Subject: Robot vacuum cleaner with lidar turret

Hello,

We sell home appliances under our own brand and have them made under contract. Our charging dock and emptying tower are already on sale. We now need the robot vacuum cleaner with a lidar turret that goes with them, at 200,000 a year. It is for homes with pets, long hair, carpets and door strips.

It must pass under furniture with 110 mm clear and turn right round between chair legs 420 mm apart; soft parts may brush past. It may weigh 4 kg. It should clean a strip at least 140 mm wide at 0.25 m/s, hold 0.35 litres of dust, run 90 minutes on a charge and use no more than 60 W while cleaning. It must map walls 5 m away, cross door strips 8 mm high, notice a touch anywhere on its front or turret, and never drive off a stair.

Owners must be able to empty it and clear hair from it without tools, and to change the battery with a household screwdriver. It works indoors in fine dust at 5 to 35 °C. IEC 60335-2-2 applies, and the laser must be class 1.

The dock meets two contact areas under the robot, each 13 by 20 mm, 91.4 mm apart, 87.4 mm behind its middle and 12 mm above the floor. It supplies 25.5 V and 0.8 A at most. The tower sucks dust out from below, at a port 33 mm left of the middle and 10 mm ahead of it, through an opening of up to 77 by 37 mm.

The maker has moulding, die casting, pressing, machining, painting, board and final assembly shops, and regular suppliers of motors, cells, sensors, springs, rubber and textiles.

Regards,
Product management

**Design reasoning**

**What the chair legs and the tower fix**

Turning between legs 420 mm apart settles the outline. A D shape 350 mm wide and long reaches into corners better, but its front corners lie about 240 mm from the axle's middle and sweep a 480 mm circle. A round body of 350 mm sweeps 370 mm, even with the axle 10 mm ahead of the middle. I take the round body and let a side brush reach past the rim.

The tower's port lies almost under the middle, so the dust bin must lie there too. A bin at the rear would need a long duct for hair to block. With the bin in the middle, only a plate and a short bellows lie between it and the roller's throat. From front to rear I place the roller, bin, battery, and then fan and lidar. The bin steps over the battery.

A turret in the middle would stop the bin from lifting out upward. I put it 117 mm behind the middle, above the caster. Its scan plane is at 89 mm, 4 mm over the lid, and its cap ends at 99.8 mm.

**Energy**

The dock's 25.5 V suits six lithium cells in series, which are full at 25.2 V. At 21.9 V and 2.6 Ah they hold 57 Wh, or 38 W for 90 minutes. At full suction I estimate 35 W for the fan, 10 W for the roller, 5 W for the wheels and 7 W for the rest: 57 W. That lasts an hour. Ninety minutes needs the fan held to about 16 W, so it gets its own driver with a speed input.

**Wheels that follow the floor**

The robot weighs 3.4 kg, or 33 N. I take carpet drag as a quarter of that: 8.3 N on two tyres of 36 mm radius is 0.15 N m a wheel. A brushed 370 motor through 12:48, 13:50 and 12:40 spur stages (51:1) gives 0.17 N m at 80 rpm, which is 0.30 m/s. At the 0.6 N m peak, the last pair carries 0.6/0.016 = 38 N. Over 5.8 mm of shared face at module 0.8, with a form factor of 0.3, that is about 27 MPa in the acetal pinion, which yields at about 60 MPa; the teeth's life on carpet is still to be tested. The motor bridge limits the current to hold the torque at that peak.

Fixed wheels would lose grip when the nose rides up. Each gear case is therefore an arm, swinging 30° about its motor's axis, so the wheel drops 28 mm. A spring pulls a horn with about 13 N at 34 mm above the pivot; 54 mm away the tyre gets 13 × 34/54 = 8 N. Two of these are less than the 20 N or so that the wheels carry even with a third of the weight on the caster and the roller head resting on the floor, so on a flat floor both arms rest on their upper stops and the ride height is fixed. The horn also trips a switch when a wheel drops.

**Floor, hair and air**

The roller is about 42 mm across its pile and must just touch the floor. Fixed in the chassis, it would stall in carpet or miss hard floor. Its whole head floats on four posts, 4 mm up and 1 mm down. A sliding seal to the bin would drag on that float, so a rubber bellows joins the head to a fixed plate, and the bin's seal sits on the plate.

A 385 motor drives the roller at 7:1, with 0.055 N m at 1,100 rpm. The pile lies in a V with a 9 mm gap at the middle. There a hardened steel blade cuts wound hair, behind comb teeth that stand 1.1 mm proud of its edge.

The 56 mm impeller at 20,000 rpm has a tip speed of 59 m/s. Half of 1.2 × 59² gives about 2 kPa, still to be tested. Air passes bin, filter, fan and foam, and leaves through eight louvres of 530 mm² together. Grille gaps of less than 9 mm keep the standard 12 mm test finger from the impeller. Fan and roller run only while a Hall sensor finds the bin's magnet.

**Touch, stairs and sills**

The bumper covers the front half, moves 3.5 mm and floats along both diagonals, where two switches face. Its springs, at about 3 N, absorb only 0.01 J of the 0.15 J that the robot carries at full speed. Infrared sensors must therefore slow it before contact. A rigid turret could wedge under a sofa unnoticed, so its guard slides back 2.5 mm onto a switch.

Two drop sensors sit 129 mm ahead of the axle, which leaves 0.43 s at full speed head-on. Two more watch the flanks. An edge turned about 42° to the right leaves the right wheel only 51 mm, or 0.17 s, so the braking distance has to be worked out for that case. The skids and guides under the nose rise forward at 21° to 23°, so that a sill met head-on lifts the robot. Two small rollers, 2.7 mm off the floor, catch the nose when it dips.

**Making 200,000**

At this volume nearly every plastic piece is injection moulded. Most walls lean about 0.6°, and faces where the tool's halves shut on each other lean 3° to 5°. In the chassis and bin, main inside corners get about 1.2 mm and the roots of long ribs 0.6 mm or more. The materials follow the duty:

- flame-retardant PC-ABS for the chassis and ABS for the battery cover, which enclose the cells
- glass-filled nylon for gear cases, wheel housings and wheels
- acetal and nylon for running gears
- polycarbonate for windows, bin, lid and fan housing
- ABS for the bumper and roller cover

The roller's core is sawn from extruded tube. The charging pads are stamped from brass and nickel plated. Axles are cold headed; foams and the rubber flap on the bin's inlet are die cut. Motors, bearings, battery pack, lidar head, switches, filter, pile and screws are bought.

At 600 rpm the lidar makes 54,000 turns in one charge, which would wear a slip ring. Its power and data cross a contactless link instead.

**Wires, assembly and service**

Looms from the rear run beside the wheel wells to keyed plugs on a main board over the roller. The battery's leads have enough slack to draw the pack out before unplugging it.

The chassis is the base. Bumper switches, charging pads, caster, side brush motor and drop sensors go on first. Roller head, wheel modules, fan, lidar and main board follow from above. The top frame and bottom shell close it, and the bumper slides on from the front. Battery, roller, side brush, bin and lid come last.

The bin lifts out under a hinged lid. A sliding latch frees the roller cover. Two screws hold the battery cover.

**Check against the brief**

- Height 110 mm: met, 99.8 mm.
- Turning between legs 420 mm apart: met, 370 mm; the bristles bend.
- Mass 4 kg: met, 3.4 kg.
- Width 140 mm: met, 151 mm over the pile, though suction alone clears the 9 mm gap.
- Speed 0.25 m/s: met by calculation, 0.30 m/s.
- Dust 0.35 litres: to be tested. The space ahead of the filter is 158 × 51 × 53 mm, or 0.43 litres, and 0.35 litres lie 43 mm deep in it. The bin's inlet begins only 16 mm above the bin's floor, so if it stood open, only 158 × 51 × 16 mm, or 0.13 litres, would surely stay in when the fan stops. A flap of 0.5 mm rubber, glued inside the bin above the inlet, therefore hangs shut over it and laps its sides and foot by 3 mm. How well it opens in a full bin, and what suction it costs, has to be tested.
- 90 minutes: to be tested, at reduced suction only; full suction gives about an hour.
- 60 W: to be tested, 57 W estimated. A jammed roller exceeds it until the controller cuts in.
- Mapping at 5 m: to be tested; the head is rated for 6 m, and three guard posts shade narrow sectors.
- Door strips of 8 mm: to be tested. Above 9 mm, a sill met at a slant can catch the steep front corners of the belly. From about 25° to the right, even one of 8 mm meets the side brush's hub before a skid: the hub's arms hang 3.4 mm off the floor, and their upright ends must be sloped.
- Touch: to be tested on the bumper, and on the turret from ahead; missed on the turret from the side or from behind, where its guard cannot slide. The guard must float to every side, with switches for each direction; its centring springs have to be worked out.
- Stairs: to be tested, forward and in reverse. No sensor looks down at the rear, so the controller backs only over floor just crossed: after 200 mm forward, the robot may back 200 mm at most on the same track, which puts its rear where it stood before. After a lift it doesn't back at all until it has driven forward. The dock is the one exception: the robot drives up to it, turns, and backs on while its rear infrared sensor sees it. Wheels that slip can count too much floor as crossed, so the test at a stair's edge must include them.
- No tools: met for bin and roller; missed for the side brush, which has one screw, for the roller cover's own small rollers, whose retainer has two, and for the caster, nose rollers and drive wheels, which the owner cannot take out. Side brush, nose rollers and the cover's small rollers must snap in from below and the caster pull out by hand, with their hold tested on carpet; the retainer keeps its screws, because the roller cover hangs on it; the snaps' shape and force, and how fingers clear the drive wheels, have to be worked out. The model below has none of these changes yet, nor the turret's floating guard, the brush hub's sloped arms or the lower contacts. All of them hold up its release, the contacts unless the buyer confirms their height.
- Battery by screwdriver: met, two screws.
- Dock and tower: met in plan and in the contacts' size; to be tested on the dock. The contacts lie 91.4 mm apart and 87.4 mm behind the middle; the bin's flap, 77 by 36.9 mm, lies 33.4 mm left and 10 mm ahead. At 12.2 mm the contacts are 0.2 mm too high, and must come down unless the buyer confirms that the dock's reach them. Each contact's wide face is 13 by 20 mm, and its corners, rounded to 1.5 mm, take 2 of the 260 mm². The bent legs, 7.8 mm wide, add 1.3 mm at each end, so the pad is 22.6 mm long; a pad of 20 mm over its legs would have a wide face of only 17.4 mm. The dock's 0.8 A needs over three hours for 2.6 Ah.
- Dust and 5 to 35 °C: to be tested.
- IEC 60335-2-2: to be tested. Laser: met by a bought class 1 head.

design.py (build123d, millimetres) builds the pieces and their assembly, and ends with product, the parts list, where each made piece names the folder of its shop programs. Its other words: bodies: what moves as one, the first standing still; joins: how the copies of a body hold; joints: a tree, each at 0 in the pose drawn; stops: copies that meet at the end of a range; couples: gears, screws, belts and cables; followers: pushed along until they touch; rolls: how it runs on the floor; springs: their two ends; cables: drawn only; order: each copy with the way it comes from, and how far; show: about six seconds of the product at work; along: threaded on before the wire is fixed; bends: pressed aside as the other moves; limbs: a latch, tab or flap that bends as part of its piece; yearly: how many are made in a year; spec: the ratings, loads, sizes and flows of such a product; drives: what moves each axis. Part 1 of 5:

FILE: design.py
"""Robot vacuum cleaner with a lidar turret. +y is forward, +x its right; bearings run from the front toward the right."""

from functools import cache
from math import acos, asin, atan2, copysign, cos, degrees, hypot, pi, radians, sin, sqrt, tan

from build123d import *


# Mouldings and fasteners
WALL = 2
DRAFT, SHUT_OFF, JAMB = 0.6, 5, 3  # the lean of walls, of faces on which a mould's halves shut, and of the edges that these run along
CORNER, ROOT = 1.2, 0.6  # inside radii between walls, and at the roots of ribs and bosses
SIDES = (1, -1)  # right, left
PILOT, CLEAR, SINK, BOSS = 2.3, 3.3, 6, 6.4  # for a 2.9 tapping screw: its hole, clearance, counterbore and boss
SMALL_PILOT, SMALL_CLEAR, SMALL_SINK, SMALL_BOSS = 1.75, 2.5, 4.7, 5.2  # the same for a 2.2 screw
PIN_D, PIN_TIGHT, PIN_FREE = 2, 1.98, 2.15  # steel pins, and the holes that they sit and run in

# Body
BODY_R, SKIRT_R, BEVEL_R, BELLY_R = 175, 174.5, 161, 144
PLINTH_Z, BELLY_Z, RIM_Z, BAND_Z, CROWN_Z, DECK_Z, LID_Z, TOP_Z = 9.5, 13, 20.5, 48, 73.5, 82.3, 85, 99.8
BAND_LEAN, BAND_WALL, SHELL_WALL, DECK_WALL = 2, 2.8, 2.5, 3
REAR_END, BUMPER_END = -1.2, 4.4  # the gap at each flank
PLATE_Z, FLOOR_Z = 22.5, 25.4  # under and upper side of the chassis plate
CHASSIS_R, FRONT_R, TUB_R, TUB_TOP, TUB_ROOT = 171.5, 166, 170, 77, 0.9
TUB_ARCS = [(91, 116, TUB_TOP), (134, 171, TUB_TOP), (170, 190, 52), (189, 211, TUB_TOP), (248, 269, TUB_TOP)]  # from, to, height
FENCE_ARCS = [(24, 29.5, TUB_TOP), (62, 78, 51), (-29.5, -24, TUB_TOP), (-55, -46, TUB_TOP), (-78, -62, 51)]
FLOOR_RIBS = [((0, -70), (0, -104)), ((24, -70), (24, -104)), ((67, -70), (67, -118)), ((100, -44), (100, -70)), ((118, -44), (118, -76)),
              ((0, -70), (118, -70)), ((0, -104), (92, -104)), ((100, -46), (133, -46))]  # under the plate, on both sides
DECK_RIBS = [((92, -36), (160, -36)), ((92, -14), (152, -14)), ((124, 12), (154, 12)), ((122, -36), (122, 96)), ((92, 66), (140, 66)), ((92, 92), (124, 92)),
             ((54, -50), (54, -142)), ((88, -50), (88, -138)), ((54, -84), (141, -84)), ((54, -110), (122, -110)),
             ((98, -84), (98, -14)), ((122, -84), (122, -36))]  # on both sides
SHELL_SCREWS = [(s * x, y) for x, y in ((84.5, -110.7), (23, -111.2), (86.6, 19.7), (89.3, 47), (117.5, 85.6), (57.5, 134.7)) for s in SIDES]
SHELL_SEAT, CUP_Z = 15.6, 17.4
DEEP_SCREWS = [(51, -151), (-58.8, -148.2), *[(s * x, y) for x, y in ((147.7, -60), (158.7, -7.5)) for s in SIDES]]
DEEP_SEAT, DEEP_TOP = 66.2, 68
FRONT_SCREWS = [(s * 70, 133) for s in SIDES]  # deep screws under the bottom shell
ROCKER_BEARING, ROCKER_Z, ROCKER_SEAT, ROCKER_RIM, ROCKER_CUT = 125, 34, 172, (30, 20), (27, 16)
VENT_BEARING, VENT_COUNT, VENT_PITCH, VENT_SLOT, VENT_Z = -123, 8, 5.2, (3.9, 17.2), 37.6  # 530 mm2
PAD_AT = [(s * 45.7, -87.4) for s in SIDES]
PAD_W, PAD_L, PAD_T, PAD_Z, CARRIER_W, CARRIER_L, PAD_TONGUE = 13, 22.6, 0.4, 12.2, 19.6, 27.2, 10.4
CARRIER_SCREW, CARRIER_TAB = 17.4, 1.8
DROP_SENSORS = [(-28.9, 138.6, 180, 10.5), (22.7, 138.6, 0, 10.5), (143.8, 28.3, 90, 15), (-147.6, 45.3, 253, 18)]  # x, y, turn, height
DROP_L, DROP_W, DROP_H, DROP_FLOOR, DROP_TAB, DROP_SCREW = 28.6, 10.6, 16.7, 1.3, 14.9, 19.5
NOSE_ROLLERS, NOSE_ROLLER_D, NOSE_ROLLER_Z, NOSE_PEG, NOSE_HALF = [(82, 127), (-86.5, 127)], 9, 7.2, 2.8, 3.8
SKID_Z, SKID_Y, RAMP = 3.3, 128, 21  # all that hangs under the nose rises forward from this sole, at this angle, so that a sill lifts it
SPEAKER_AT, SPEAKER_D = (92, -88), 28
BOARD_T = 1.6

# Top
LID_R, LID_UNDER, SEAM_Y, SEAM_GAP = 165, 82.5, -58, 0.6
DECK_R, LEDGE_Z = 157.5, 80
HINGE_X, HINGE_W, HINGE_Y, HINGE_Z, HINGE_R, HINGE_PEG, LID_SWING = 110, 13, -65, 79, 19, 4, 95
HINGE_T, HINGE_SPOKE, HINGE_LUG, HINGE_FOOT = 5.8, 2.3, 5.4, (9.5, 20)  # the foot's ends lie so far ahead of the pegs
LID_FLUTES, LID_FLUTE_R = [s * (11.2 + 0.8 * k) for k in range(122) for s in SIDES], (153, 162)
PANEL_SCREWS, PANEL_FOOT = [(s * x, y) for x, y in ((128.5, -63), (91.5, -63), (70, -130)) for s in SIDES], 76
KEY_X, KEY_Y, KEY_SIZE, KEYS_HALF, KEYS_REAR, KEYS_R = 14, 134.5, 13, 88, 76, 154.5
KEY_HOOK_X, KEY_HOOK_Z, KEY_HOOKS = 57, 73, [(KEYS_REAR + 3, -1), (136, 1)]  # the edges that the panel's hooks grip, and the way of their barbs
LIGHT_HALF, LIGHT_Y, LIGHT_LIP = 27, 148, 1
PAWL_X, PAWL_T, PAWL_Y, PAWL_Z, PAWL_GRIP = 24.6, 1.1, (148.6, 150.7), 74.2, 0.45  # the lid's catches, and the edge that they grip
OBSTACLE_BEARINGS, OBSTACLE_R, OBSTACLE_Z, OBSTACLE_PEG = (0, 73, -73), 154.5, 69, 8
DOCK_SENSOR_AT, DOCK_SENSOR_Z = (0, -158), 54
LAMP_X, RECEIVER_X, HOOD_WALL, HOOD_FOOT = -11, 10, 1.2, 1.4  # on an infrared board

# Bumper
STROKE = 3.5  # straight back; it floats along both diagonals, and so half as far to either side
GIVE = STROKE * cos(radians(45))
STRIP_R, STRIP_Z, BUMPER_Z, STRIP_SEAT, CHIN_Z, CROWN_R = 164, 16.9, 19.3, 18.1, 42.8, 162
STRIP_SCREW_R, STRIP_BEARINGS = 167.7, [s * a for a in (11.4, 33.2, 58.2, 82.8) for s in SIDES]
GUIDE_X, GUIDE_W, GUIDE_Y = 167, 3.2, (6, 13.5)  # pointed pegs that centre and stop the bumper
SIDE_WINDOW = [(31, CROWN_Z, 0), (33, 61.5, 2), (65.2, 61.5, 2), (69, 54, 3), (77.8, 54, 3), (81, CROWN_Z, 0)]  # bearing, height, corner
SIDE_WINDOW_BEARING, WINDOW_TOP = 56, CROWN_Z - 0.1
FRONT_WINDOW = [(42, CROWN_Z, 0), (45.5, 66, 4), (34, 47.5, 4)]  # x, height, corner
REAR_WINDOW = (31, 51, 70)  # half its width, foot, head
PANE_T, PANE_GAP, PANE_LEDGE, CROWN_TONGUE = 1.6, 0.25, 2.5, 2.5  # the panes lie in rebates
BAND_END_LEAN = 4
REAR_PANE_LIFT = 0.3  # the seam under the rear pane has room for its gate
GATE_W, GATE_ROOM, GATE_LIP, KEY_GATE_Y = 6, 0.8, 0.7, 105  # the gates of the bumper's windows and the key panel lie in pockets, behind a lip
RETURN_X, RETURN_Z, RETURN_Y, RETURN_D = 17, 31, (150, 170.5), 6  # return springs
TRIP_X, TRIP_Y, TRIP_Z, TRIP_FINGER, TRIP_STOP = 15, 159.5, 27, (17.9, 19.6), 165.3  # bumper switches, which face along the diagonals
SWITCH_PITCH, SWITCH_T, LEVER_AT, LEVER_REACH, LEVER_LIFT, LEVER_SWING = 6.5, 5.8, (-5.4, 5.3), 10.8, 12.5, 10.5
SWITCH_HOLE, SWITCH_PEG, SWITCH_PILOT = 2.1, 1.95, 1.6

# Wheel modules
TRACK, AXLE_Y, TYRE_D, TYRE_W, TREAD, BLOCKS, RIM_D = 215, 10, 72, 16, 2, 20, 61
WHEEL_STAGES = [(0.5, 12, 48), (0.6, 13, 50), (0.8, 12, 40)]  # module, pinion, wheel
SHIFT, BACKLASH = 0.3, 0.08  # in modules
GEAR_AT = [sum(m * (a + b) / 2 for m, a, b in WHEEL_STAGES[:k]) for k in range(4)]
ARM, ARM_RISE, ARM_DROP = GEAR_AT[3], 6, 30
PIVOT_Y, PIVOT_Z = AXLE_Y + ARM * cos(radians(ARM_RISE)), TYRE_D / 2 - ARM * sin(radians(ARM_RISE))
CASE_X, CASE_WALL, CASE_DEPTH, CASE_LOBES = 116.5, 1.8, 14.4, (14.8, 14.9, 18, 19)
CASE_EARS = [(22, 17.4), (22, -17.4), (ARM + 20, 0)]
CUP_JOURNAL, TRUNNION_D = 27.4, 8
WELL_X, WELL_STEP_X, WELL_Y, WELL_STEP_Y = (95.8, 134.6), 116.8, (-38.5, 80), -23  # room of a wheel and its arm
OPENING_FRONT, HOUSING_Z, HOUSING_WALL = 60.4, 57.5, 2.5
HOUSING_SCREWS, LUG_T = [(125, -31), (142.5, -5), (103, 87)], 2.5
HORN_R, HORN_LEAN, HORN_ROOT, HORN_TIP, HORN_PEG = 36, 18, 7, 3.3, 4
SPRING_X, SPRING_D, SPRING_WIRE, ANCHOR_Y, ANCHOR_D = 127, 7, 0.8, -12, 4
ANCHOR_TOP = 75.5  # it ends close under a rib of the deck, which keeps the spring's hook on it
HORN_LIP_W, HORN_LIP_R, HORN_LIP_T, HORN_LIP_Z = 2.4, 3.2, 1.6, SPRING_X - CASE_X - SPRING_WIRE / 2  # it keeps the other hook from walking along its peg
HORN_Y, HORN_Z = PIVOT_Y + HORN_R * sin(radians(HORN_LEAN)), PIVOT_Z + HORN_R * cos(radians(HORN_LEAN))
SPRING_Y = ANCHOR_Y - (ANCHOR_D + SPRING_WIRE) / 2
SPRING_L = HORN_Y + (HORN_PEG + SPRING_WIRE) / 2 - SPRING_Y
DROP_SWITCH = (115.5, 48.9, 62.6)
WHEEL_MOTOR = (24.4, 30.8, 8.5)  # 370 can: diameter, length, screws from the middle
BEARING_AT = (-3, -10)

# Caster
CASTER_AT, CASTER_WELL, SWIVEL_D, CASTER_D, CASTER_W, TRAIL = (0, -133), 52, 45, 15, 25, 12
STEM_D, STEM_Z, STEM_L, SWIVEL_TOP, SWIVEL_SOLE, CASTER_PIN_D = 4, 9, 22, 21, 2.8, 3

# Roller head
HEAD_X, ROLLER_Y, ROLLER_Z, ROLLER_L, CORE_D, PILE_D = -3, 95, 21, 160, 32, 42
PILE_FROM, PILE_TO, PILE_LEAD, PILE_TWIST, PILE_ARC, STRIPE_ARC = 4.5, 75.5, 54, 71, 19, 10
FLOAT, SAG, CHAMBER_W, CHAMBER_TOP = 4, 1, 48, 45  # the head can rise and sink so far
IDLE_END_ROOM = 0.6  # the shell's opening is so much wider beside the idle bearing's tunnel
HEAD_POSTS, POST_D, SLEEVE_TOP = [(-52, 56.5), (46, 56.5), (-55, 126), (49, 126)], 6, 32
ROLLER_STAGES = [(0.7, 14, 45), (0.7, 16, 35)]
IDLER_AT = ROLLER_STAGES[1][0] * sum(ROLLER_STAGES[1][1:]) / 2
ROLLER_MOTOR_AT = IDLER_AT + ROLLER_STAGES[0][0] * sum(ROLLER_STAGES[0][1:]) / 2
DRIVE_X, DRIVE_LEAN, DRIVE_DEPTH, DRIVE_LOBES, PEG, TAIL_BUSH = 80, 12, 11, (14.8, 20.2, 13), 5.5, (2, 5, 3)
DRIVE_EARS, DRIVE_SCREWS = [(41, 14), (41, -14), (-3, -15.2)], [(25, 11.3), (25, -11.3)]
ROLLER_MOTOR = (27.7, 37.8, 8)  # 385 can
PORT_W, PORT_H, INLET_Z, MOUTH_Y, THROAT_Y = 56, 15, 40.5, 50, 67  # air ports
INLET_HALF, INLET_T, INLET_FOOT, BELLOWS_T, BELLOWS_FLANGE, BELLOWS_FLARE = 35.5, 1.7, 28, 0.85, 1.4, 35
SEAL_BORE, SEAL_L, SEAL_FLANGE, SEAL_LIP, SEAL_FLARE = (54, 13), 6.2, 1.6, 0.85, 20
COVER_Z, MOUTH = 4, (79, 112)
COVER_OUTLINE = [(-92, 57.5), (-68.5, 57.5), (-68.5, 53), (61, 53), (61, 57.5), (90, 57.5), (90, 81.5), (94.5, 81.5), (94.5, 119), (-92, 119)]
GUIDES = [(HEAD_X - 46.5, 16.5), (HEAD_X, 27), (HEAD_X + 46.5, 16.5)]  # middle, width
COVER_ROLLERS, COVER_ROLLER_D, COVER_ROLLER_Z = [(HEAD_X + s * 73, 65.5) for s in SIDES], 11, 6.1
COVER_SCREWS, RETAINER_Z = [(HEAD_X + s * 53, 67.5) for s in SIDES], 7.9
LATCH_Y, LATCH_W, LATCH_SLOT, LATCH_TRAVEL, LATCH_HOOKS = 64.5, 12.6, 60, 12, (-15, 19)
CATCHES, LIP_Y = (HEAD_X - 60, HEAD_X + 60), 76.8
LATCH_REAR, DETENT_X, DETENT_T, DETENT_H = 57, (29, 42.5), 2, 1.1  # the latch's spring arm: its root and its tooth
CUTTER_Y, CUTTER_Z, CUTTER_W, CUTTER_T, CUTTER_L, CUTTER_SCREW, COMB_Z = 95, 50, 5, 0.6, 11.3, 6.5, 37.6

# Side brush
BRUSH_AT, BRUSH_R, BRUSH_TURN, HUB_D, HUB_ARM, HUB_Z = (114, 103), 71.5, 4.5, 25, 18.5, 6
TUFT_KNEE, TUFT_DROOP, TUFT_T = 28, 18, 0.9  # the bristles bend where they meet the floor
BRUSH_MOTOR_Z, BRUSH_SHAFT_Z, BRUSH_SCREWS = 26.7, 8, 8.5

# Battery and bin
DOOR_HALF, DOOR_Y, DOOR_SCREWS, DOOR_SEAT = 92.7, (-66, -12.3), [(-88.2, -52), (-88.2, -25.5)], 11.9
POCKET_X, POCKET_Y, POCKET_TOP = (-68.6, 78), (-56.4, -14.4), 48.5
PACK_L, PACK_W, PACK_H, CELL_D = 134, 40.4, 35.4, 18.4  # six 18650 cells
PACK_SOCKET_AT, PACK_SOCKET, PACK_SOCKET_Z, PACK_PLUG_Z = (72.3, -50.3), (9.8, 5.6), (42, 56), (36, 46)
BIN_HALF, BIN_Y, BIN_STEP, BIN_SHELF, BIN_RIM, BIN_TOP, BIN_WALL = 81.5, (-41.5, 44.5), -11.2, 51, 71, 72, 2.3
WELL_TOP, SHELF_Y, SHELF_Z = 69.7, 45.9, (69.9, 71.9)  # the well's walls and a shelf of the top frame shut the electrics off from the bin's room
BIN_MAGNET, MAGNET_D, MAGNET_H = (-42, 52, 73.3), 6, 3
BIN_LID_HALF, BIN_LID_Y, HANDLE_W, HANDLE_Y, HANDLE_Z, HANDLE_R, HANDLE_SWING = 87, (-43, 58), 13.4, 18.5, 78.2, 4, 92
OUTLET_X, OUTLET_Z, FILTER_Y, FILTER_T, CLIP_Y, CLIP_Z = -46.5, 61, -24, 16, 1.5, 58.4
BIN_PAD, BIN_PAD_Y, BIN_PAD_Z = (16, 24, 2.5), 26, 50
FLAP_X, FLAP_W, FLAP_Y, FLAP_TOP, FLAP_SEAT, FLAP_AXIS, FLAP_SWING = -33.4, 77, (-8.5, 28.4), 14.2, 16, (31.5, 12.6), 25
FLAP_HOLE, GASKET_FLANGE, GASKET_T, GASKET_BRIM, GASKET_PRESS = (-32, 32, -3, 22.5, 3), 1.6, 0.9, 3.6, 0.3
FLAP_RECESS = (FLAP_X - 43, FLAP_X + 42, -30, 41.5)
FLAP_COILS, FLAP_COIL_D, FLAP_COIL_L, FLAP_WIRE = (4.2, -8.8), 4.1, 4.6, 0.7
BIN_LEG, FLAP_LEG, FLAP_LEG_SLOT = 8, 11, 1.1  # the springs' legs, and the hinge bar's slots for those that bear on the bin
BAR_SCREWS, KEEPER_Y, KEEPER_PITCH = [(FLAP_X + s * 19.5, 33.4) for s in SIDES], 10.8, 7.7

# Fan
FAN_AT, IMPELLER_D, EYE_D, BLADES = (-80, -108), 56, 26, 9
IMPELLER_HUB, ROTOR_COLLAR = 0.3, 0.6  # the hub sits on the rotor's collar, and its gate lies free beside that
VOLUTE_Z, FAN_COVER_Z, DUCT_TOP, DUCT_MOUTH, IMPELLER_Z, EXHAUST_R = 28, 51, 71, -47.2, 42.5, 160.8
FAN_MOUNTS, GROMMET_Z, GROMMET_H = [(-37, -108), (-124, -60), (-118.5, -113)], 49, 6
FAN_SLEEVE_D, FAN_SLEEVE_SEAT, FAN_PILOT_L = 4, 2, 9.8  # the grommets' sleeves stand in the posts, and locate the fan
PLENUM_HALF, PLENUM_R, PLENUM_Z, TAPE = 22, 170.6, 26.2, (3, 2)  # the box that holds the foam and is taped to the louvres
GRILLE_BARS = 5
FAN_MOTOR_D, FAN_SCREW_R, FAN_SCREWS, FAN_PLUG = 35, 9.5, (60, 180, 300), (-4, 4, 10, 14)
FAN_PLUG_ROOM = 0.8  # a recess of the chassis under and round the motor's plug lets the fan move on its grommets

# Lidar
LIDAR_AT, CAP_D, TURRET_HOLE, GUARD_R, GUARD_Z, SCAN_Z = (0, -117), 85, 88, 38, 74, 89.5
GUARD_POSTS, GUARD_SCREWS, GUARD_SILL, GUARD_ROOF = (0, 120, -120), (0, 125, -125), LID_Z - 1, TOP_Z - 2 * WALL
LIDAR_Z, BELT_Z, TABLE_Z, BELT_SPAN, BELT_D, PULLEYS = 58, 64.3, 69, 52, 1.5, (10, 57)
LIDAR_FEET, GUARD_SCREW_R, SCANNER_SCREW_R = [(s * x, y) for x, y in ((30.5, 27.5), (28, -34)) for s in SIDES], 47, 22.5
LIDAR_MOTOR = (24.4, 12.3, 8.5)  # 300 can
VANES, VANE_R, VANE_T, VANE_TOP, FORK = 24, 22.1, 1.2, 64.4, (5, 7)  # the angle encoder's standing half, and the size of the fork that reads it
LINK_D, LINK_Z, LINK_GAP = 12.5, 64.2, 0.6
TURRET_STROKE, SPIGOT_D, SPIGOT_TOP = 2.5, 4.2, GUARD_Z + WALL + 0.2  # the turret gives when it is hit
TURRET_SWITCH, TURRET_SPRING = (-12, 41.5, 63), (10, 34, 70.7)

# Boards
MAIN_Z, MAIN_SCREWS = 60, [(-72, 57.5), (35.6, 58.6), (-36, 126.3), (28, 126.3)]
MAIN_OUTLINE = [(-78, 52.5), (40, 52.5), (40, 85), (35, 88), (35, 146), (-56, 146), (-62, 122), (-78, 122)]
KEY_BOARD, OBSTACLE_BOARD, DROP_BOARD = (-27, 27, -22, 8.5), (-16, 16, -4.5, 12.5), (-14.5, 23, -5.3, 5.3)
KEY_PLUG, OBSTACLE_PLUG, DROP_PLUG = (0, -18.5), (10, -1.8), (-10.8, 0)
PLUGS = {  # on the main board: series, ways, x, y, turn
    "battery": ("VH", 3, 25, 79.3, 90), "rocker": ("VH", 2, 25, 68, 90), "charge": ("XH", 2, 5, 64, 0), "speaker": ("PH", 2, -5, 64, 0),
    "right wheel": ("PH", 8, 30.5, 97, 90), "left wheel": ("PH", 8, -73.5, 72, 90), "roller": ("PH", 2, 12, 105, 90), "brush": ("PH", 2, 30.5, 117, 90),
    "fan": ("PH", 4, -73.5, 88, 90), "lidar": ("PH", 6, -56, 64, 0), "keys": ("PB", 5, 0, 98, 0),
    "drop 1": ("PB", 4, -46, 142, 0), "drop 2": ("PB", 4, 6, 142, 0), "drop 3": ("PB", 4, 13.7, 64, 0), "drop 4": ("PB", 4, -74, 100, 90),
    "infrared 1": ("PB", 4, -10, 142, 0), "infrared 2": ("PB", 4, 31, 136, 90), "infrared 3": ("PB", 4, -74, 110, 90), "infrared 4": ("PB", 4, -42, 64, 0),
    "bumper 1": ("PB", 2, 24, 142, 0), "bumper 2": ("PB", 2, -54, 132, 90), "turret": ("PB", 2, -32, 64, 0)}
PLUG_HEIGHT, PLUG_PITCH = {"VH": 4.5, "XH": 7, "PH": 6, "PB": 4.2}, {"VH": 3.96, "XH": 2.5, "PH": 2, "PB": 1.25}  # JST VH (10 A), XH and PH, Molex PicoBlade
SIDE_ENTRY = 15  # a VH socket lies on the board, with its mouth so far from its pins


# Outlines and solids that the pieces are built from
def rim(bearing, r, about=(0, 0)):
    return about[0] + r * sin(radians(bearing)), about[1] + r * cos(radians(bearing))


def rect(x0, x1, y0, y1, r=0):
    with BuildSketch() as outline:
        with Locations(((x0 + x1) / 2, (y0 + y1) / 2)):
            if r:
                RectangleRounded(abs(x1 - x0), abs(y1 - y0), r)
            else:
                Rectangle(abs(x1 - x0), abs(y1 - y0))
    return outline.sketch


def patch(at, w, h, r=0):
    return rect(at[0] - w / 2, at[0] + w / 2, at[1] - h / 2, at[1] + h / 2, r)


def disc(d, at=(0, 0)):
    with BuildSketch() as outline:
        with Locations(tuple(at)):
            Circle(d / 2)
    return outline.sketch


def poly(points, r=0):
    """An outline through points; a third number is that corner's radius."""
    turning = sum(a[0] * b[1] - b[0] * a[1] for a, b in zip(points, [*points[1:], points[0]]))
    with BuildSketch() as outline:
        Polygon(*[tuple(p[:2]) for p in points][:: 1 if turning > 0 else -1], align=None)
        for p in points:
            if radius := p[2] if len(p) > 2 else r:
                fillet(outline.vertices().sort_by_distance((p[0], p[1], 0))[0], radius)
    return outline.sketch


def lobes(*circles):
    """Circles (x, r) along x, joined by their tangents."""
    slopes = [asin((ra - rb) / (xb - xa)) for (xa, ra), (xb, rb) in zip(circles, circles[1:])]
    with BuildSketch() as outline:
        for (xa, ra), (xb, rb), a in zip(circles, circles[1:], slopes):
            p, q = (xa + ra * sin(a), ra * cos(a)), (xb + rb * sin(a), rb * cos(a))
            with BuildLine():
                Line(q, p)
                ThreePointArc(p, (xa - ra, 0), (p[0], -p[1]))
                Line((p[0], -p[1]), (q[0], -q[1]))
                ThreePointArc((q[0], -q[1]), (xb + rb, 0), q)
            make_face()
    return outline.sketch


def pad(outline, z0, z1, draft=0, on=Plane.XY):
    """The outline extruded from z0 to z1; with draft it narrows toward z1."""
    way, solids = on.z_dir * (1 if z1 > z0 else -1), []
    for face in (on.offset(z0) * outline).faces():
        solid = Solid.extrude(face, way * abs(z1 - z0))
        sides = [side for side in solid.faces() if draft and abs(side.normal_at().dot(way)) < 0.5]
        solids.append(solid.draft(sides, Plane(on.offset(z0).origin, z_dir=way), draft) if draft else solid)
    return solids[0] if len(solids) == 1 else Part(solids)


def block(x0, x1, y0, y1, z0, z1, draft=0, r=0):
    return pad(rect(x0, x1, y0, y1, r), z0, z1, draft)


def post(at, d, z0, z1, draft=0):
    return pad(disc(d, at), z0, z1, draft)


def edges_at(shape, z):
    return shape.edges().filter_by(lambda edge: all(abs(edge.position_at(t).Z - z) < 0.001 for t in (0, 0.3, 1)))


def eased(solid, r, *levels):
    """The solid with its edges at these heights rounded."""
    return solid.solid().fillet(r, [edge for z in levels for edge in edges_at(solid.solid(), z)])


def rooted(solid, z, r=ROOT):
    """A wall, rib or boss that stands on the level z or hangs from it, with a fillet round its root."""
    plate = post((0, 0), 4 * BODY_R, z, z + copysign(1, z - solid.center().Z))
    whole = (plate + solid).solid()
    return whole.fillet(r, edges_at(whole, z).sort_by(SortBy.LENGTH)[:-1]) - plate


def ribs(lines, w, z0, z1):
    """Drafted ribs along lines, and along their mirror images."""
    ends = {tuple(sorted((s * x, y) for x, y in line)) for line in lines for s in SIDES}
    return [block(xa - w / 2, xb + w / 2, ya - w / 2, yb + w / 2, z0, z1, DRAFT) for (xa, ya), (xb, yb) in sorted(ends)]


def arc_wall(r, w, first, last, z0, z1):
    return pad((disc(2 * r) - disc(2 * (r - w))) & poly([(0, 0), rim(first, 2 * r), rim(last, 2 * r)]), z0, z1, DRAFT)


def along_x(outline, x0, x1, draft=0):
    """An outline in y and z, extruded along x."""
    return pad(outline, x0, x1, draft, Plane.YZ)


def along_y(outline, y0, y1, draft=0):
    """An outline in x and z, extruded along y."""
    return pad(outline, -y0, -y1, draft, Plane.XZ)


def turned(profile, first=None, last=None, at=(0, 0)):
    """A profile (r, z, corner) revolved about z, all round or between two bearings."""
    solid = revolve(Plane.XZ * poly(profile), Axis.Z, 360 if first is None else last - first, mode=Mode.PRIVATE).solid()
    return Pos(*at) * Rot(0, 0, 180 if first is None else 90 - last) * solid


def cut(*solids):
    add(list(solids), mode=Mode.SUBTRACT)


def keep(solid):
    add(solid, mode=Mode.INTERSECT)


def facing(bearing):
    """Turns +y to a bearing."""
    return Rot(0, 0, -bearing)


def teeth(module, count, shift, phase=0):
    """Involute teeth of 20 degrees; phase is in pitches."""
    angle, pitch = radians(20), module * count / 2
    base, tip, root = pitch * cos(angle), pitch + module * (0.9 + shift), pitch - module * (1.2 - shift)
    involute = lambda a: tan(a) - a
    half = lambda r: (pi / 2 + 2 * shift * tan(angle) - BACKLASH) / count + involute(angle) - involute(acos(min(base / r, 1)))
    spot = lambda k, r, side: Vector(r, 0).rotate(Axis.Z, 360 * (k + phase) / count + side * degrees(half(r)))
    foot = base if base > root + 0.1 else root
    middle, edges = 0.55 * foot + 0.45 * tip, []
    for k in range(count):
        for side in SIDES:
            edges.append(Edge.make_three_point_arc(*[spot(k, r, side) for r in (foot, middle, tip)]))
            if foot > root:
                edges.append(Edge.make_line(spot(k, root, side), spot(k, foot, side)))
        edges += [Edge.make_line(spot(k, tip, -1), spot(k, tip, 1)), Edge.make_line(spot(k, root, 1), spot(k + 1, root, -1))]
    return Sketch([Face(Wire(edges))])


def ring(bore, outside, z0, z1, at=(0, 0)):
    return pad(disc(outside, at) - disc(bore, at), z0, z1)


def sensor_peg(root, seat):
    """It stands on a web ahead of an infrared board's screw, and aims the board and its hood."""
    tip = seat + copysign(BOARD_T + HOOD_FOOT, seat - root)
    return pad(disc(4, (0, OBSTACLE_PEG)) + rect(-0.7, 0.7, 2, OBSTACLE_PEG), root, seat, DRAFT) + post((0, OBSTACLE_PEG), 2, seat, tip, 1)


# Bottom shell
def skin_r(z):
    """The radius of the grey band."""
    return BODY_R - (z - BAND_Z) * tan(radians(BAND_LEAN))


def drop_place(x, y, turn, z):
    return Location((x, y, z), (0, 0, turn))


def cover_plan(gap=0):
    return poly([(x + gap * (1 if x > 0 else -1), y + gap * (1 if y > 100 else -1), 1) for x, y in COVER_OUTLINE])


def head_opening():
    return cover_plan(0.5) + (Pos(-IDLE_END_ROOM, 0) * cover_plan(0.5) & rect(-100, GUARD_X, 0, 190))


def door_plan(gap=0):
    notches = [patch((s * DOOR_HALF, -38.5), 5 - 2 * gap, 16 - 2 * gap) for s in SIDES]
    return rect(-DOOR_HALF - gap, DOOR_HALF + gap, DOOR_Y[0] - gap, DOOR_Y[1] + gap, 0.8) - notches


def well_corners(side, grow=0, front=WELL_Y[1]):
    inner, outer, step, rear = WELL_X[0] - grow, WELL_X[1] + grow, WELL_STEP_X + grow, WELL_Y[0] - grow
    corners = [(inner, rear), (step, rear), (step, WELL_STEP_Y - grow), (outer, WELL_STEP_Y - grow), (outer, front + grow), (inner, front + grow)]
    return [(side * x, y) for x, y in corners]


def wheel_well(side, grow=0, front=WELL_Y[1]):
    return poly(well_corners(side, grow, front))


def bumper_notches():
    """Room for the bumper's screw bosses over its float."""
    spots, half = [rim(a, STRIP_SCREW_R) for a in STRIP_BEARINGS], 3.3 + STROKE / 2
    return [block(x - half, x + half, y - STROKE - 3.4, y + 9, RIM_Z - 2, FLOOR_Z + 1, r=4.5) for x, y in spots] + [
        block(x, x * 1.06, y - STROKE - 3.4, y + 9, RIM_Z - 2, FLOOR_Z + 1) for x, y in spots if abs(x) > 100]


def guide_plan(side, stroke=0, gap=0):
    """A peg with square points, or the window that it sweeps as the bumper floats."""
    x, half, rear, front = side * GUIDE_X, GUIDE_W / 2 + stroke / 2 + gap, GUIDE_Y[0] - gap, GUIDE_Y[1] + stroke + gap
    return poly([(x, rear), (x + half, rear + half), (x + half, front - half), (x, front), (x - half, front - half), (x - half, rear + half)])


def sill_ramp(y, z, angle=RAMP):
    """What lies over a sole at the height z that rises forward from y."""
    return along_x(poly([(y - 60, z), (y, z), (y + 40, z + 40 * tan(radians(angle))), (y + 40, 40), (y - 60, 40)]), -150, 150)


@cache
def belly(t):
    """The solid under the band, shrunk by t: a bevelled dish with the plinth, wheel pads and nose that stand out of it."""
    z, k, top, ledge = PLINTH_Z + t, 0.6 * t, PLATE_Z + 1.5, min(RIM_Z + t, PLATE_Z)
    limit = turned([(0, 0), (153 - 1.06 * t, 0), (162 - 1.06 * t, 25), (0, 25)])
    wheel_ramp = poly([(-45, BELLY_Z + 0.4 + t), (20, z), (90, z), (90, top), (-45, top)])
    nose_ramp = poly([(40, z), (144 - 0.3 * t, z), (166 - 0.3 * t, top - 1 + t), (40, top - 1 + t)])
    mouth_ramp = poly([(116, z - 3.4), (143, z + 0.1), (143, top), (116, top)])
    with BuildPart() as body:
        add(block(-97 + k, 97 - k, -69 + k, 60, z, top, -35, 3))
        add(block(-136.3 + k, 136.3 - k, -45, 74 - k, z, top, -20, 3) & along_x(wheel_ramp, -150, 150))
        add(block(-96 + k, 98 - k, 55, 175, z - 0.2, top, -35) & along_x(nose_ramp, -150, 150))
        add(block(-79 + k, 74 - k, 110, 150, z - 4, z + 1, -50) & along_x(mouth_ramp, -150, 150))
        for x, w in GUIDES:  # ramps that lead up to the cover's guides
            toe, angle = (SKID_Y - 6, RAMP + 2) if w > 20 else (SKID_Y, RAMP)
            plan = poly([(x + s * (w / 2 - k - taper), y) for s in SIDES for y, taper in ((116, 0), (toe + 16, 4.5))[::s]])
            add(pad(plan, SKID_Z + t, z + 1, -10) & sill_ramp(toe - 0.2 * t, SKID_Z + t, angle))
        add(post(BRUSH_AT, 30 - 2 * k, z + 1.5, top, -35))
        keep(limit)
        add(turned([(0, BELLY_Z + t), (BELLY_R - 0.2 * t, BELLY_Z + t), (BEVEL_R - 0.2 * t, ledge), (SKIRT_R - t, ledge, max(2.4 - t, 0.4)), (BODY_R - t, BAND_Z), (0, BAND_Z)]))
        for first in (155, 191):  # steps beside the caster
            add(turned([(138, BELLY_Z + t), (149 - k, BELLY_Z + t), (154 - k, BELLY_Z + 5 + t), (138, BELLY_Z + 5 + t)], first + 0.4 * t, first + 14 - 0.4 * t))
    return body.part


def shell_sinks():
    return [post(at, SINK, SHELL_SEAT, 0, -DRAFT) for at in SHELL_SCREWS] + [post(at, 7, DEEP_SEAT, 0, -DRAFT) for at in DEEP_SCREWS]


def nose_roller_slots():
    return [pad(patch(at, 5.4, 10.2, 1) + patch(at, 8.4, NOSE_PEG + 0.2), NOSE_ROLLER_Z - NOSE_PEG / 2 - 0.1, PLATE_Z + 1, -DRAFT) for at in NOSE_ROLLERS]


def rocker_opening():
    """The switch lies in a recess, so that nothing can brush against it."""
    recess = along_y(patch((0, ROCKER_Z), ROCKER_RIM[0] + 0.4, ROCKER_RIM[1] + 0.4, 2.2), ROCKER_SEAT, 240, -1)
    return facing(ROCKER_BEARING) * (along_y(patch((0, ROCKER_Z), *ROCKER_CUT), 165, 240) + recess)


def rocker_wall(gap=0):
    return facing(ROCKER_BEARING) * block(-17.4 - gap, 17.4 + gap, ROCKER_SEAT - SHELL_WALL - gap, 173.4, PLATE_Z - 0.5, BAND_Z - 1.8, DRAFT)


def vent_slots():
    """Louvres that lie square to the rocker's opening, so that both are drawn by straight slides."""
    way = ROCKER_BEARING + 90
    spots = [rim(VENT_BEARING - way, BODY_R - SHELL_WALL)[0] + VENT_PITCH * (k - (VENT_COUNT - 1) / 2) for k in range(VENT_COUNT)]
    return [facing(way) * along_y(patch((x, VENT_Z), *VENT_SLOT, 1), sqrt(BODY_R ** 2 - x ** 2) - 8, 240) for x in spots]


def make_bottom_shell():
    with BuildPart() as shell:
        add(belly(0))
        cheek = turned([(0, SKID_Z), (152, SKID_Z), (160.4, SKID_Z + 8.4 * tan(radians(RAMP))), (160.7, RIM_Z + 0.5), (0, RIM_Z + 0.5)]) & sill_ramp(SKID_Y, SKID_Z + 0.4, RAMP + 2)
        add([block(x - 5.3, x + 5.3, y - 7.2, y + 16, SKID_Z, RIM_Z + 1, -1, 4) & cheek for x, y in NOSE_ROLLERS])  # skids round the nose rollers
        cut(belly(SHELL_WALL))
        cut(pad(rect(-190, 190, REAR_END, 190) - disc(2 * FRONT_R), RIM_Z - 1, BAND_Z + 1))  # the bumper takes the skirt's place
        cups = Part([post(at, 8.8, CUP_Z, 5, -1) for at in SHELL_SCREWS] + [post(at, 10.6, DEEP_TOP, 5, -DRAFT) for at in DEEP_SCREWS])
        add([*(cups - (post((0, 0), 2 * BODY_R, 0, BAND_Z - 10) - belly(1))).solids(), rocker_wall()])
        cut(*shell_sinks())
        cut(*[post(at, CLEAR, 0, DEEP_TOP) for at in SHELL_SCREWS + DEEP_SCREWS], *[post(at, BOSS + 0.4, CUP_Z, PLATE_Z) for at in SHELL_SCREWS])
        openings = [disc(CASTER_WELL, CASTER_AT), disc(9, BRUSH_AT), head_opening(), door_plan(0.3) + rect(-BIN_HALF - 0.6, BIN_HALF + 0.6, -20, BIN_Y[1] + 0.6, 3)]
        openings += [wheel_well(s, front=OPENING_FRONT) for s in SIDES] + [patch(at, CARRIER_W + 0.4, CARRIER_L + 0.4, 4.2) - pad_tongues(at) for at in PAD_AT]
        openings += [drop_place(x, y, turn, 0) * patch((0, 0), DROP_L + 0.8, DROP_W + 0.8, 0.6) for x, y, turn, z in DROP_SENSORS]
        cut(*[pad(outline, PLATE_Z + 1, 2, -DRAFT) for outline in openings])
        cut(*nose_roller_slots(), *[pad(patch(at, 5.3, 10.1, 1), 0, NOSE_ROLLER_Z) for at in NOSE_ROLLERS], rocker_opening(), *vent_slots(),
            *bumper_notches(), *[block(s * (GUIDE_X - 2.5), s * BODY_R, REAR_END, 20, RIM_Z - 1, PLATE_Z + 1) for s in SIDES])
        arrows = Part([facing(degrees(atan2(*at))) * pad(poly([(-0.6, 153.5), (0.6, 153.5), (1.3, 149), (-1.3, 149)]), 0, RIM_Z) for at in DEEP_SCREWS])
        cut(*(arrows - Pos(0, 0, 0.4) * belly(0)).solids(),  # a small arrow points at each deep screw
            *[block(-78 + 19.3 * k, -59.7 + 19.3 * k, 47, 50.6, 0, PLINTH_Z + 0.6) for k in range(8)],  # ribbed groove ahead of the bin
            *[post((s * 89.5, -7), 6, 0, PLINTH_Z + 0.5) for s in SIDES], *[pad(poly([(s * 86.3 - 1.1, 11), (s * 86.3 + 1.1, 11), (s * 86.3, 15)]), 0, PLINTH_Z + 0.4) for s in SIDES])
    return shell.part


# Chassis
def towers():
    """Hollow screw posts: place and height."""
    return [*[(at, MAIN_Z) for at in MAIN_SCREWS], *[(at, GROMMET_Z) for at in FAN_MOUNTS],
            *[((LIDAR_AT[0] + x, LIDAR_AT[1] + y), LIDAR_Z) for x, y in LIDAR_FEET], (DOCK_SENSOR_AT, DOCK_SENSOR_Z)]


def battery_room():
    room = eased(pad(rect(*POCKET_X, *POCKET_Y, 3), PLINTH_Z, POCKET_TOP, DRAFT), CORNER, POCKET_TOP)
    return room + pad(patch(PACK_SOCKET_AT, PACK_SOCKET[0] + 0.15, PACK_SOCKET[1] + 2.8), POCKET_TOP - 2, POCKET_TOP)  # a flat seat for the socket's flange


def cup_trough(side, more=0):
    return along_x(disc(CUP_JOURNAL + 0.3, (PIVOT_Y, PIVOT_Z)), side * (WELL_X[0] - 3 - more), side * (WELL_X[0] + 0.5 + more))


def drop_screw_at(x, y, turn, z):
    return rim(90 - turn, DROP_SCREW, (x, y))


def carrier_screws_at():
    return [(x, y + CARRIER_SCREW) for x, y in PAD_AT]


def brush_screws_at():
    return [rim(degrees(atan2(*BRUSH_AT)) + s * 90, BRUSH_SCREWS, BRUSH_AT) for s in SIDES]


def switch_hole(x, y, outer=True):
    """A switch has a screw in its outer hole and a peg in its inner one."""
    return x + copysign(SWITCH_PITCH / 2, x if outer else -x), y


def trip_hole(side, outer=True):
    return tuple((facing(side * 45) * Pos(*switch_hole(-side * TRIP_X, TRIP_Y, outer))).position)[:2]

def make_chassis():
    well = rect(-BIN_HALF - 2, BIN_HALF + 2, BIN_Y[0] - 1.6, BIN_Y[1] + 1.3, 4)
    well_outside = rect(-BIN_HALF - 4.6, BIN_HALF + 4.6, BIN_Y[0] - 4.2, BIN_Y[1] + 3.9, 6)
    pocket = rect(POCKET_X[0] - WALL, POCKET_X[1] + WALL, POCKET_Y[0] - WALL, POCKET_Y[1] + WALL, 5)
    housing_screws = [(s * x, y) for x, y in HOUSING_SCREWS for s in SIDES]
    with BuildPart() as chassis:
        with BuildSketch(Plane.XY.offset(PLATE_Z)):
            Circle(FRONT_R)
            add(disc(2 * CHASSIS_R) & rect(-190, 190, -190, REAR_END))
            add([rect(s * 160, s * (GUIDE_X + GUIDE_W / 2 + 0.2), -10, GUIDE_Y[1] + 0.5) for s in SIDES])
            add([facing(s * 45) * rect(-s * (TRIP_FINGER[0] - GIVE - 1), -s * (TRIP_FINGER[1] + 1), TRIP_Y, TRIP_STOP) for s in SIDES])  # the bumper's fingers stop here
            add(disc(26, BRUSH_AT))
            add(rect(-BIN_HALF - 2, BIN_HALF + 2, POCKET_Y[1] + WALL, BIN_Y[1] + 1.3, 4), mode=Mode.SUBTRACT)
            add([wheel_well(s) for s in SIDES], mode=Mode.SUBTRACT)
            add([rect(-WELL_X[0] + 2, WELL_X[0] - 2, 63, 121), rect(80, 96, 83.5, 121)], mode=Mode.SUBTRACT)  # roller head
            add([rect(s * 78, s * (WELL_X[0] - 2), 51, 70) for s in SIDES], mode=Mode.SUBTRACT)  # tails of the wheel motors
        extrude(amount=FLOOR_Z - PLATE_Z)
        add([rooted(turned([(0, FLOOR_Z), (4.6, FLOOR_Z), (4.2, top - 11), (3.3, top - 8), (3.2, top), (0, top)], at=at), FLOOR_Z) for at, top in towers()])
        cut(*bumper_notches(), rocker_wall(0.5), *[block(x - 5.6, x + 5.6, y - 5.6, y + 7, FLOOR_Z - SAG, FLOOR_Z + ROOT) for x, y in HEAD_POSTS],
            block(-WELL_X[0] + 2, WELL_X[0] - 2, 63, 121, FLOOR_Z, 50, -DRAFT),
            Pos(*FAN_AT) * block(*[v + s * FAN_PLUG_ROOM for v, s in zip(FAN_PLUG, (-1, 1, -1, 1))], FLOOR_Z - FAN_PLUG_ROOM, FLOOR_Z, -DRAFT, FAN_PLUG_ROOM))

        # bin well and battery pocket
        well_room, lid_z = pad(well, FLOOR_Z, WELL_TOP, -DRAFT), POCKET_TOP + WALL
        behind = block(-100, 100, -100, POCKET_Y[1] - 3, 0, 100)  # where the plate lies on both sides of the well's wall
        add(rooted(pad(well_outside, FLOOR_Z, WELL_TOP, DRAFT), FLOOR_Z, CORNER) - eased(well_room, CORNER, FLOOR_Z) - (well_room - behind))
        add(rooted(pad(well_outside - well, FLOOR_Z, WELL_TOP, DRAFT) & block(-100, 100, -100, 100, lid_z, 100), lid_z, CORNER) & block(OUTLET_X, POCKET_X[1] - 0.5, -50, -40, 0, 100))
        add(rooted(Part() + ribs(FLOOR_RIBS, 1.7, PLATE_Z, BELLY_Z + 3.2), PLATE_Z))
        add([block(HEAD_X + s * (INLET_HALF - 3), HEAD_X + s * (INLET_HALF + 2.4), BIN_Y[1] + 2.5, MOUTH_Y + INLET_T + 2.3, FLOOR_Z, MAIN_Z - 2, DRAFT) for s in SIDES])  # slots of the inlet plate
        cut(block(HEAD_X - 31.5, HEAD_X + 31.5, 40, 52, INLET_FOOT, 70, -DRAFT), block(OUTLET_X - 31.5, OUTLET_X + 31.5, -50, -38, POCKET_TOP + WALL, 70, -DRAFT),
            block(HEAD_X - INLET_HALF - 0.1, HEAD_X + INLET_HALF + 0.1, MOUTH_Y - 0.02, MOUTH_Y + INLET_T + 0.05, INLET_FOOT, 70, -0.5))
        for z, wall in ((FLOOR_Z, eased(pad(pocket, FLOOR_Z, lid_z, DRAFT), 1.8, lid_z)), (PLATE_Z, pad(pocket, PLATE_Z, PLINTH_Z + WALL, DRAFT))):
            add((rooted(wall, z, CORNER) & behind) + (wall - behind))
        cut(battery_room(), pad(patch(PACK_SOCKET_AT, PACK_SOCKET[0] + 0.15, PACK_SOCKET[1] + 0.15), POCKET_TOP - 1, POCKET_TOP + 5))
        for s in SIDES:  # the bin stands on two ribs; its clips hang in notches
            add(block(s * 60, s * 61.5, BIN_Y[0] + 2, POCKET_Y[1], POCKET_TOP + 1, BIN_SHELF))
            cut(block(s * BIN_HALF, s * 90, CLIP_Y - 7, CLIP_Y + 7, CLIP_Z - 5, 70, -3))
        add(block(PACK_L / 2 + 0.6, PACK_L / 2 + 2.4, -40, POCKET_Y[1] + 0.3, POCKET_TOP + 0.5, 30, DRAFT))

        # wheel wells: curtains, and saddles for the arms' journals
        for s in SIDES:
            add(rooted(pad(wheel_well(s, 1.6, 38.4), PLATE_Z, BELLY_Z + 3, DRAFT), PLATE_Z) - pad(wheel_well(s), PLATE_Z, BELLY_Z + 3, -DRAFT))
            saddle = rect(s * (WELL_X[0] - 2), s * WELL_X[0], PIVOT_Y - 15.6, PIVOT_Y + 15.6)
            add(pad(saddle, PLATE_Z, PIVOT_Z - 0.1, DRAFT))
            add(pad(saddle, PLATE_Z, 10, DRAFT) & along_x(disc(31.6, (PIVOT_Y, PIVOT_Z)), -150, 150))
            add(block(s * WELL_X[1], s * (WELL_X[1] + 2.8), PIVOT_Y - 6.5, PIVOT_Y + 6.5, FLOOR_Z, PIVOT_Z - 0.1, DRAFT))
        cut(*[cup_trough(s) for s in SIDES], *[along_x(disc(TRUNNION_D + 0.3, (PIVOT_Y, PIVOT_Z)), s * 130, s * 138) for s in SIDES])

        # what hangs under the plate
        skirt = rooted(pad(disc(CASTER_WELL + 1.8, CASTER_AT) - disc(CASTER_WELL - 1.8, CASTER_AT), PLATE_Z, BELLY_Z, DRAFT), PLATE_Z, 0.5)
        add([skirt & turned([(0, BELLY_Z + 2.7), (BELLY_R - 0.6, BELLY_Z + 2.7), (BEVEL_R - 0.6, RIM_Z + 2.2), (0, RIM_Z + 2.2)]),
             post(CASTER_AT, 9, PLATE_Z, SWIVEL_TOP + 0.05),
             *[post(at, BOSS, PLATE_Z, CUP_Z, 1) for at in SHELL_SCREWS + housing_screws + carrier_screws_at()],
             *[rooted(post(at, BOSS, PLATE_Z, DOOR_SEAT + 1.6, 1), PLATE_Z, CORNER) for at in DOOR_SCREWS],
             *[post(drop_screw_at(*sensor), SMALL_BOSS, PLATE_Z, 18.5, 1) for sensor in DROP_SENSORS[:2]],
             *[pad(guide_plan(s), PLATE_Z, STRIP_Z + 0.2) for s in SIDES],
             *[pad(patch(at, 8.2, NOSE_PEG + 0.2), PLATE_Z, NOSE_ROLLER_Z + NOSE_PEG / 2 + 0.1, DRAFT) - pad(patch(at, 5.2, 6), NOSE_ROLLER_Z + 5.2, 0, -DRAFT) for at in NOSE_ROLLERS]])

        # what stands on it
        tub, fence = ([arc_wall(r, 3.2, first, last, FLOOR_Z, top) for first, last, top in arcs] for r, arcs in ((TUB_R, TUB_ARCS), (FRONT_R - 0.2, FENCE_ARCS)))
        add([rooted(Part() + tub, FLOOR_Z, TUB_ROOT), rooted(Part() + fence, FLOOR_Z, TUB_ROOT) & post((0, 0), 2 * FRONT_R, 0, 100)])
        add([rooted(rib, FLOOR_Z, CORNER) for rib in ribs([((98, -45), (160.5, -45))], 2.6, FLOOR_Z, 56)])
        add([post(CASTER_AT, 9, FLOOR_Z, STEM_Z + STEM_L, 1), post(BRUSH_AT, 25.6, FLOOR_Z, BRUSH_MOTOR_Z), Pos(*DOCK_SENSOR_AT) * facing(180) * sensor_peg(FLOOR_Z, DOCK_SENSOR_Z),
             pad(disc(SPEAKER_D + 3.4, SPEAKER_AT) - disc(SPEAKER_D + 0.2, SPEAKER_AT), FLOOR_Z, FLOOR_Z + 3),
             *[post(at, BOSS, FLOOR_Z, 27.5, 1) for at in SHELL_SCREWS],
             *[post(at, POST_D, FLOOR_Z - SAG, SLEEVE_TOP + FLOAT, DRAFT) for at in HEAD_POSTS], *[rooted(post(at, 11, FLOOR_Z, DEEP_TOP, DRAFT), FLOOR_Z, CORNER) for at in FRONT_SCREWS],
             *[post(drop_screw_at(*sensor), SMALL_BOSS, FLOOR_Z, sensor[3] + DROP_TAB, 1) for sensor in DROP_SENSORS[2:]]])
        for s in SIDES:  # cradles of the return springs, and seats of the bumper switches
            add(block(s * RETURN_X - 5, s * RETURN_X + 5, RETURN_Y[0] - WALL, RETURN_Y[0] + 7, FLOOR_Z, RETURN_Z + 4, DRAFT)
                - along_y(rect(s * RETURN_X - 3.3, s * RETURN_X + 3.3, RETURN_Z - 3.1, 50, 3), RETURN_Y[0], 170))
            add([facing(s * 45) * pad(patch((-s * TRIP_X, TRIP_Y + 0.5), 12, 6), FLOOR_Z, TRIP_Z), post(trip_hole(s, False), SWITCH_PEG, TRIP_Z, TRIP_Z + 3)])

        # holes
        cut(*[post(at, PILOT, 10, 26.2) for at in SHELL_SCREWS], *[post(at, PILOT, 10, FLOOR_Z + 1) for at in housing_screws],
            *[post(at, PILOT, 10, 23) for at in DOOR_SCREWS], *[post(at, PILOT, SLEEVE_TOP + FLOAT, FLOOR_Z + 1) for at in HEAD_POSTS],
            *[post(drop_screw_at(*sensor), SMALL_PILOT, 10, 40) for sensor in DROP_SENSORS], *[post(trip_hole(s), SWITCH_PILOT, 10, 40) for s in SIDES],
            *[post(at, SINK + 0.2, DEEP_SEAT, PLATE_Z, -DRAFT) + post(at, CLEAR, DEEP_SEAT, DEEP_TOP) for at in FRONT_SCREWS],
            *[post(at, 5.6, PLATE_Z, top - 11, 1) for at, top in towers()], *[post(at, PILOT, top - 9.5, top) for at, top in towers()],
            *[post(at, FAN_SLEEVE_D + 0.2, GROMMET_Z - FAN_SLEEVE_SEAT, GROMMET_Z) + post(at, PILOT, GROMMET_Z - FAN_PILOT_L, GROMMET_Z) for at in FAN_MOUNTS],
            *[post(at, 12.4, PLATE_Z, FLOOR_Z) for at in DEEP_SCREWS], post(DOCK_SENSOR_AT, 5.6, 10, PLATE_Z),
            *[pad(patch(at, CARRIER_W + 0.5, CARRIER_L + 0.5, 4.2), PLATE_Z, FLOOR_Z) for at in PAD_AT], *[post(at, PILOT, 10, FLOOR_Z) for at in carrier_screws_at()],
            *[drop_place(x, y, turn, 0) * pad(patch((0, 0), DROP_L + 0.8, DROP_W + 0.8, 0.6), PLATE_Z, FLOOR_Z) for x, y, turn, z in DROP_SENSORS],
            post(CASTER_AT, STEM_D - 0.06, 10, 40), post(BRUSH_AT, 7.2, 10, 40), *[post(at, 3.3, 10, 40) for at in brush_screws_at()],
            *[post(rim(a, 7, SPEAKER_AT), 5, PLATE_Z, FLOOR_Z) for a in range(0, 360, 60)])
        cut(*[post(at, SINK + 0.2, PLATE_Z, BRUSH_MOTOR_Z - WALL) for at in brush_screws_at()])
    return chassis.part


TONGUES, TONGUE_W, TONGUE_Z = (-62, -27), 11, PLINTH_Z + SHELL_WALL + 0.1


def under_tongues():
    return [block(DOOR_HALF, DOOR_HALF + 4, y, y + TONGUE_W, 0, TONGUE_Z) for y in TONGUES]


def make_battery_cover():
    top = PLINTH_Z + WALL
    with BuildPart() as cover:
        add(pad(door_plan(), PLINTH_Z, top))
        add([post(at, 8.6, PLINTH_Z + 1, DOOR_SEAT + 1.6) for at in DOOR_SCREWS])
        add([block(DOOR_HALF - 1.7, DOOR_HALF + 2.2, y, y + TONGUE_W, PLINTH_Z + 1, TONGUE_Z + 1.6) for y in TONGUES])
        add([rooted(block(POCKET_X[0] + 4.5, POCKET_X[1] - 3.5, y, y + 1.3, top, top + 4.8, DRAFT), top) for y in (POCKET_Y[0] + 0.6, POCKET_Y[1] - 1.9)])
        add(rooted(block(-84, 86, DOOR_Y[0] + 1.2, DOOR_Y[0] + 2.5, top, top + 8, DRAFT), top))  # the first two of the three ribs carry the pack
        cut(*under_tongues())
        cut(block(-64.4, 64.4, -63, -15.4, 0, PLINTH_Z + 0.3, r=2))  # panel for the rating label
        cut(*[post(at, SINK - 0.2, 0, DOOR_SEAT) for at in DOOR_SCREWS])
        cut(*[post(at, CLEAR, 0, 20) for at in DOOR_SCREWS])
    return cover.part


def pad_tongues(at=(0, 0), gap=0):
    """The shell reaches in to both ends of a charging pad."""
    return [patch((at[0], at[1] + s * (PAD_L / 2 + 2.4 - gap)), PAD_TONGUE + 2 * gap, 4) for s in SIDES]


def make_pad_carrier():
    """The pad lies on z = 0. With its wire soldered on (tin-silver-copper solder, SAC305), the carrier is dropped through the chassis and held by its tab."""
    high = FLOOR_Z - PAD_Z - PAD_T
    with BuildPart() as carrier:
        add(pad(patch((0, 0), CARRIER_W + 0.2, CARRIER_L + 0.2, 4.1), high + CARRIER_TAB, 0, DRAFT))
        add(pad(disc(8, (0, CARRIER_SCREW)) + rect(-4, 4, CARRIER_L / 2 - 1, CARRIER_SCREW), high, high + CARRIER_TAB))
        cut(eased(pad(patch((0, 0), CARRIER_W - 3.6, CARRIER_L - 3.4, 2.4), 1.8, high + CARRIER_TAB, -DRAFT), ROOT, 1.8), post((0, CARRIER_SCREW), CLEAR, 0, 20))
        cut(*[pad(patch((0, s * (PAD_L / 2 - 0.3)), 8, 1.6), 0, 2) for s in SIDES], *[pad(tongue_plan, 0, 3.2) for tongue_plan in pad_tongues(gap=0.3)])
    return carrier.part


PAD_LEG, PAD_LEG_W, PAD_BEND, PAD_FACE, PAD_CORNER, PAD_FOLD = 5, 7.8, 0.4, 20, 1.5, 2.2  # the dock meets the face between the legs


def make_charging_pad(folded=True):
    """Its two legs go through the carrier's slots and are folded over its floor."""
    half, outer = PAD_L / 2, PAD_BEND + PAD_T
    tip = half - outer - (PAD_LEG - PAD_FOLD + PAD_BEND - pi / 2 * (PAD_BEND + PAD_T / 2))
    end = [(half, PAD_FOLD + PAD_T, outer), (tip, PAD_FOLD + PAD_T, 0), (tip, PAD_FOLD, 0), (half - PAD_T, PAD_FOLD, PAD_BEND)] if folded else [(half, PAD_LEG, 0), (half - PAD_T, PAD_LEG, 0)]
    leg = [(half, 0, outer), *end, (half - PAD_T, PAD_T, PAD_BEND)]
    with BuildPart() as contact:
        add(along_x(poly([*leg, *[(-y, z, r) for y, z, r in leg[::-1]]]), -PAD_LEG_W / 2, PAD_LEG_W / 2))
        add(pad(patch((0, 0), PAD_W, PAD_FACE, PAD_CORNER), 0, PAD_T))
    return contact.part


def make_drop_window():
    with BuildPart() as window:
        add(pad(patch((0, 0), DROP_L, DROP_W, 0.6), 0, DROP_H, -DRAFT))
        add(block(DROP_L / 2 - 1, DROP_SCREW + 3.5, -3.5, 3.5, DROP_TAB, DROP_H, r=1))
        cut(eased(pad(patch((0, 0), DROP_L - 2.6, DROP_W - 2.6, 0.8), DROP_FLOOR, DROP_H, -DRAFT), ROOT, DROP_FLOOR), post((DROP_SCREW, 0), SMALL_CLEAR, 0, DROP_H))
        cut(block(0, DROP_L / 2 - 1.3 + GATE_ROOM, -2, 2, DROP_H - 1.4, DROP_H, -DRAFT))  # room for the baffle's gate
    return window.part


def make_drop_baffle():
    """Black walls from the pane up to the board shut the lamp and the receiver in a shaft each."""
    length, width = DROP_L - 2.8, DROP_W - 2.8
    with BuildPart() as baffle:
        add(eased(pad(patch((0, 0), length, width, 0.8), DROP_FLOOR, DROP_H - 0.1, -DRAFT), ROOT, DROP_FLOOR))
        cut(*[block(s * x0, s * x1, 1.2 - width / 2, width / 2 - 1.2, DROP_FLOOR, DROP_H, -DRAFT, 0.5) for s in SIDES for x0, x1 in ((1, 6.8), (8.4, length / 2 - 1.2))])
    return baffle.part


def hood_tunnels(t=0):
    """Those of the lamp and of the receiver, grown by t."""
    tunnels = []
    for x, half, rear, high in ((LAMP_X, 3.2, -2.9, 4), (RECEIVER_X, 4.2, 2.2, 10)):  # middle, half width, rear, height
        flanks = block(x - half - t, x + half + t, -20, OBSTACLE_BOARD[3] + 1, 0, high + t, JAMB)
        tunnel = flanks & block(-20, 20, rear - t, OBSTACLE_BOARD[3] if t else 20, 0, high + t, DRAFT)
        tunnels.append(tunnel if t else eased(tunnel, ROOT, high))
    return tunnels


def make_sensor_hood():
    """What the window throws back of the lamp's light falls on the hood's black front, and not into the receiver's tunnel."""
    front = OBSTACLE_BOARD[3]
    with BuildPart() as shade:
        add([block(LAMP_X, RECEIVER_X - 5, -3.6, front, 0, HOOD_FOOT, DRAFT), block(0, RECEIVER_X, 3, front, 0, HOOD_FOOT, DRAFT), *hood_tunnels(HOOD_WALL)])
        cut(*hood_tunnels(), post((0, 0), CLEAR, 0, 5), post((0, OBSTACLE_PEG), 2.1, 0, 5))
    return shade.part


def make_nose_roller():
    side = [(0, NOSE_HALF), (NOSE_PEG / 2, NOSE_HALF), (NOSE_PEG / 2, 1.5), (3.1, 1.5), (3.1, 2.3), (NOSE_ROLLER_D / 2, 2.3, 0.8)]
    with BuildPart() as roller:
        add(turned([*side, *[(p[0], -p[1], *p[2:]) for p in side[::-1]]]))
    return roller.part
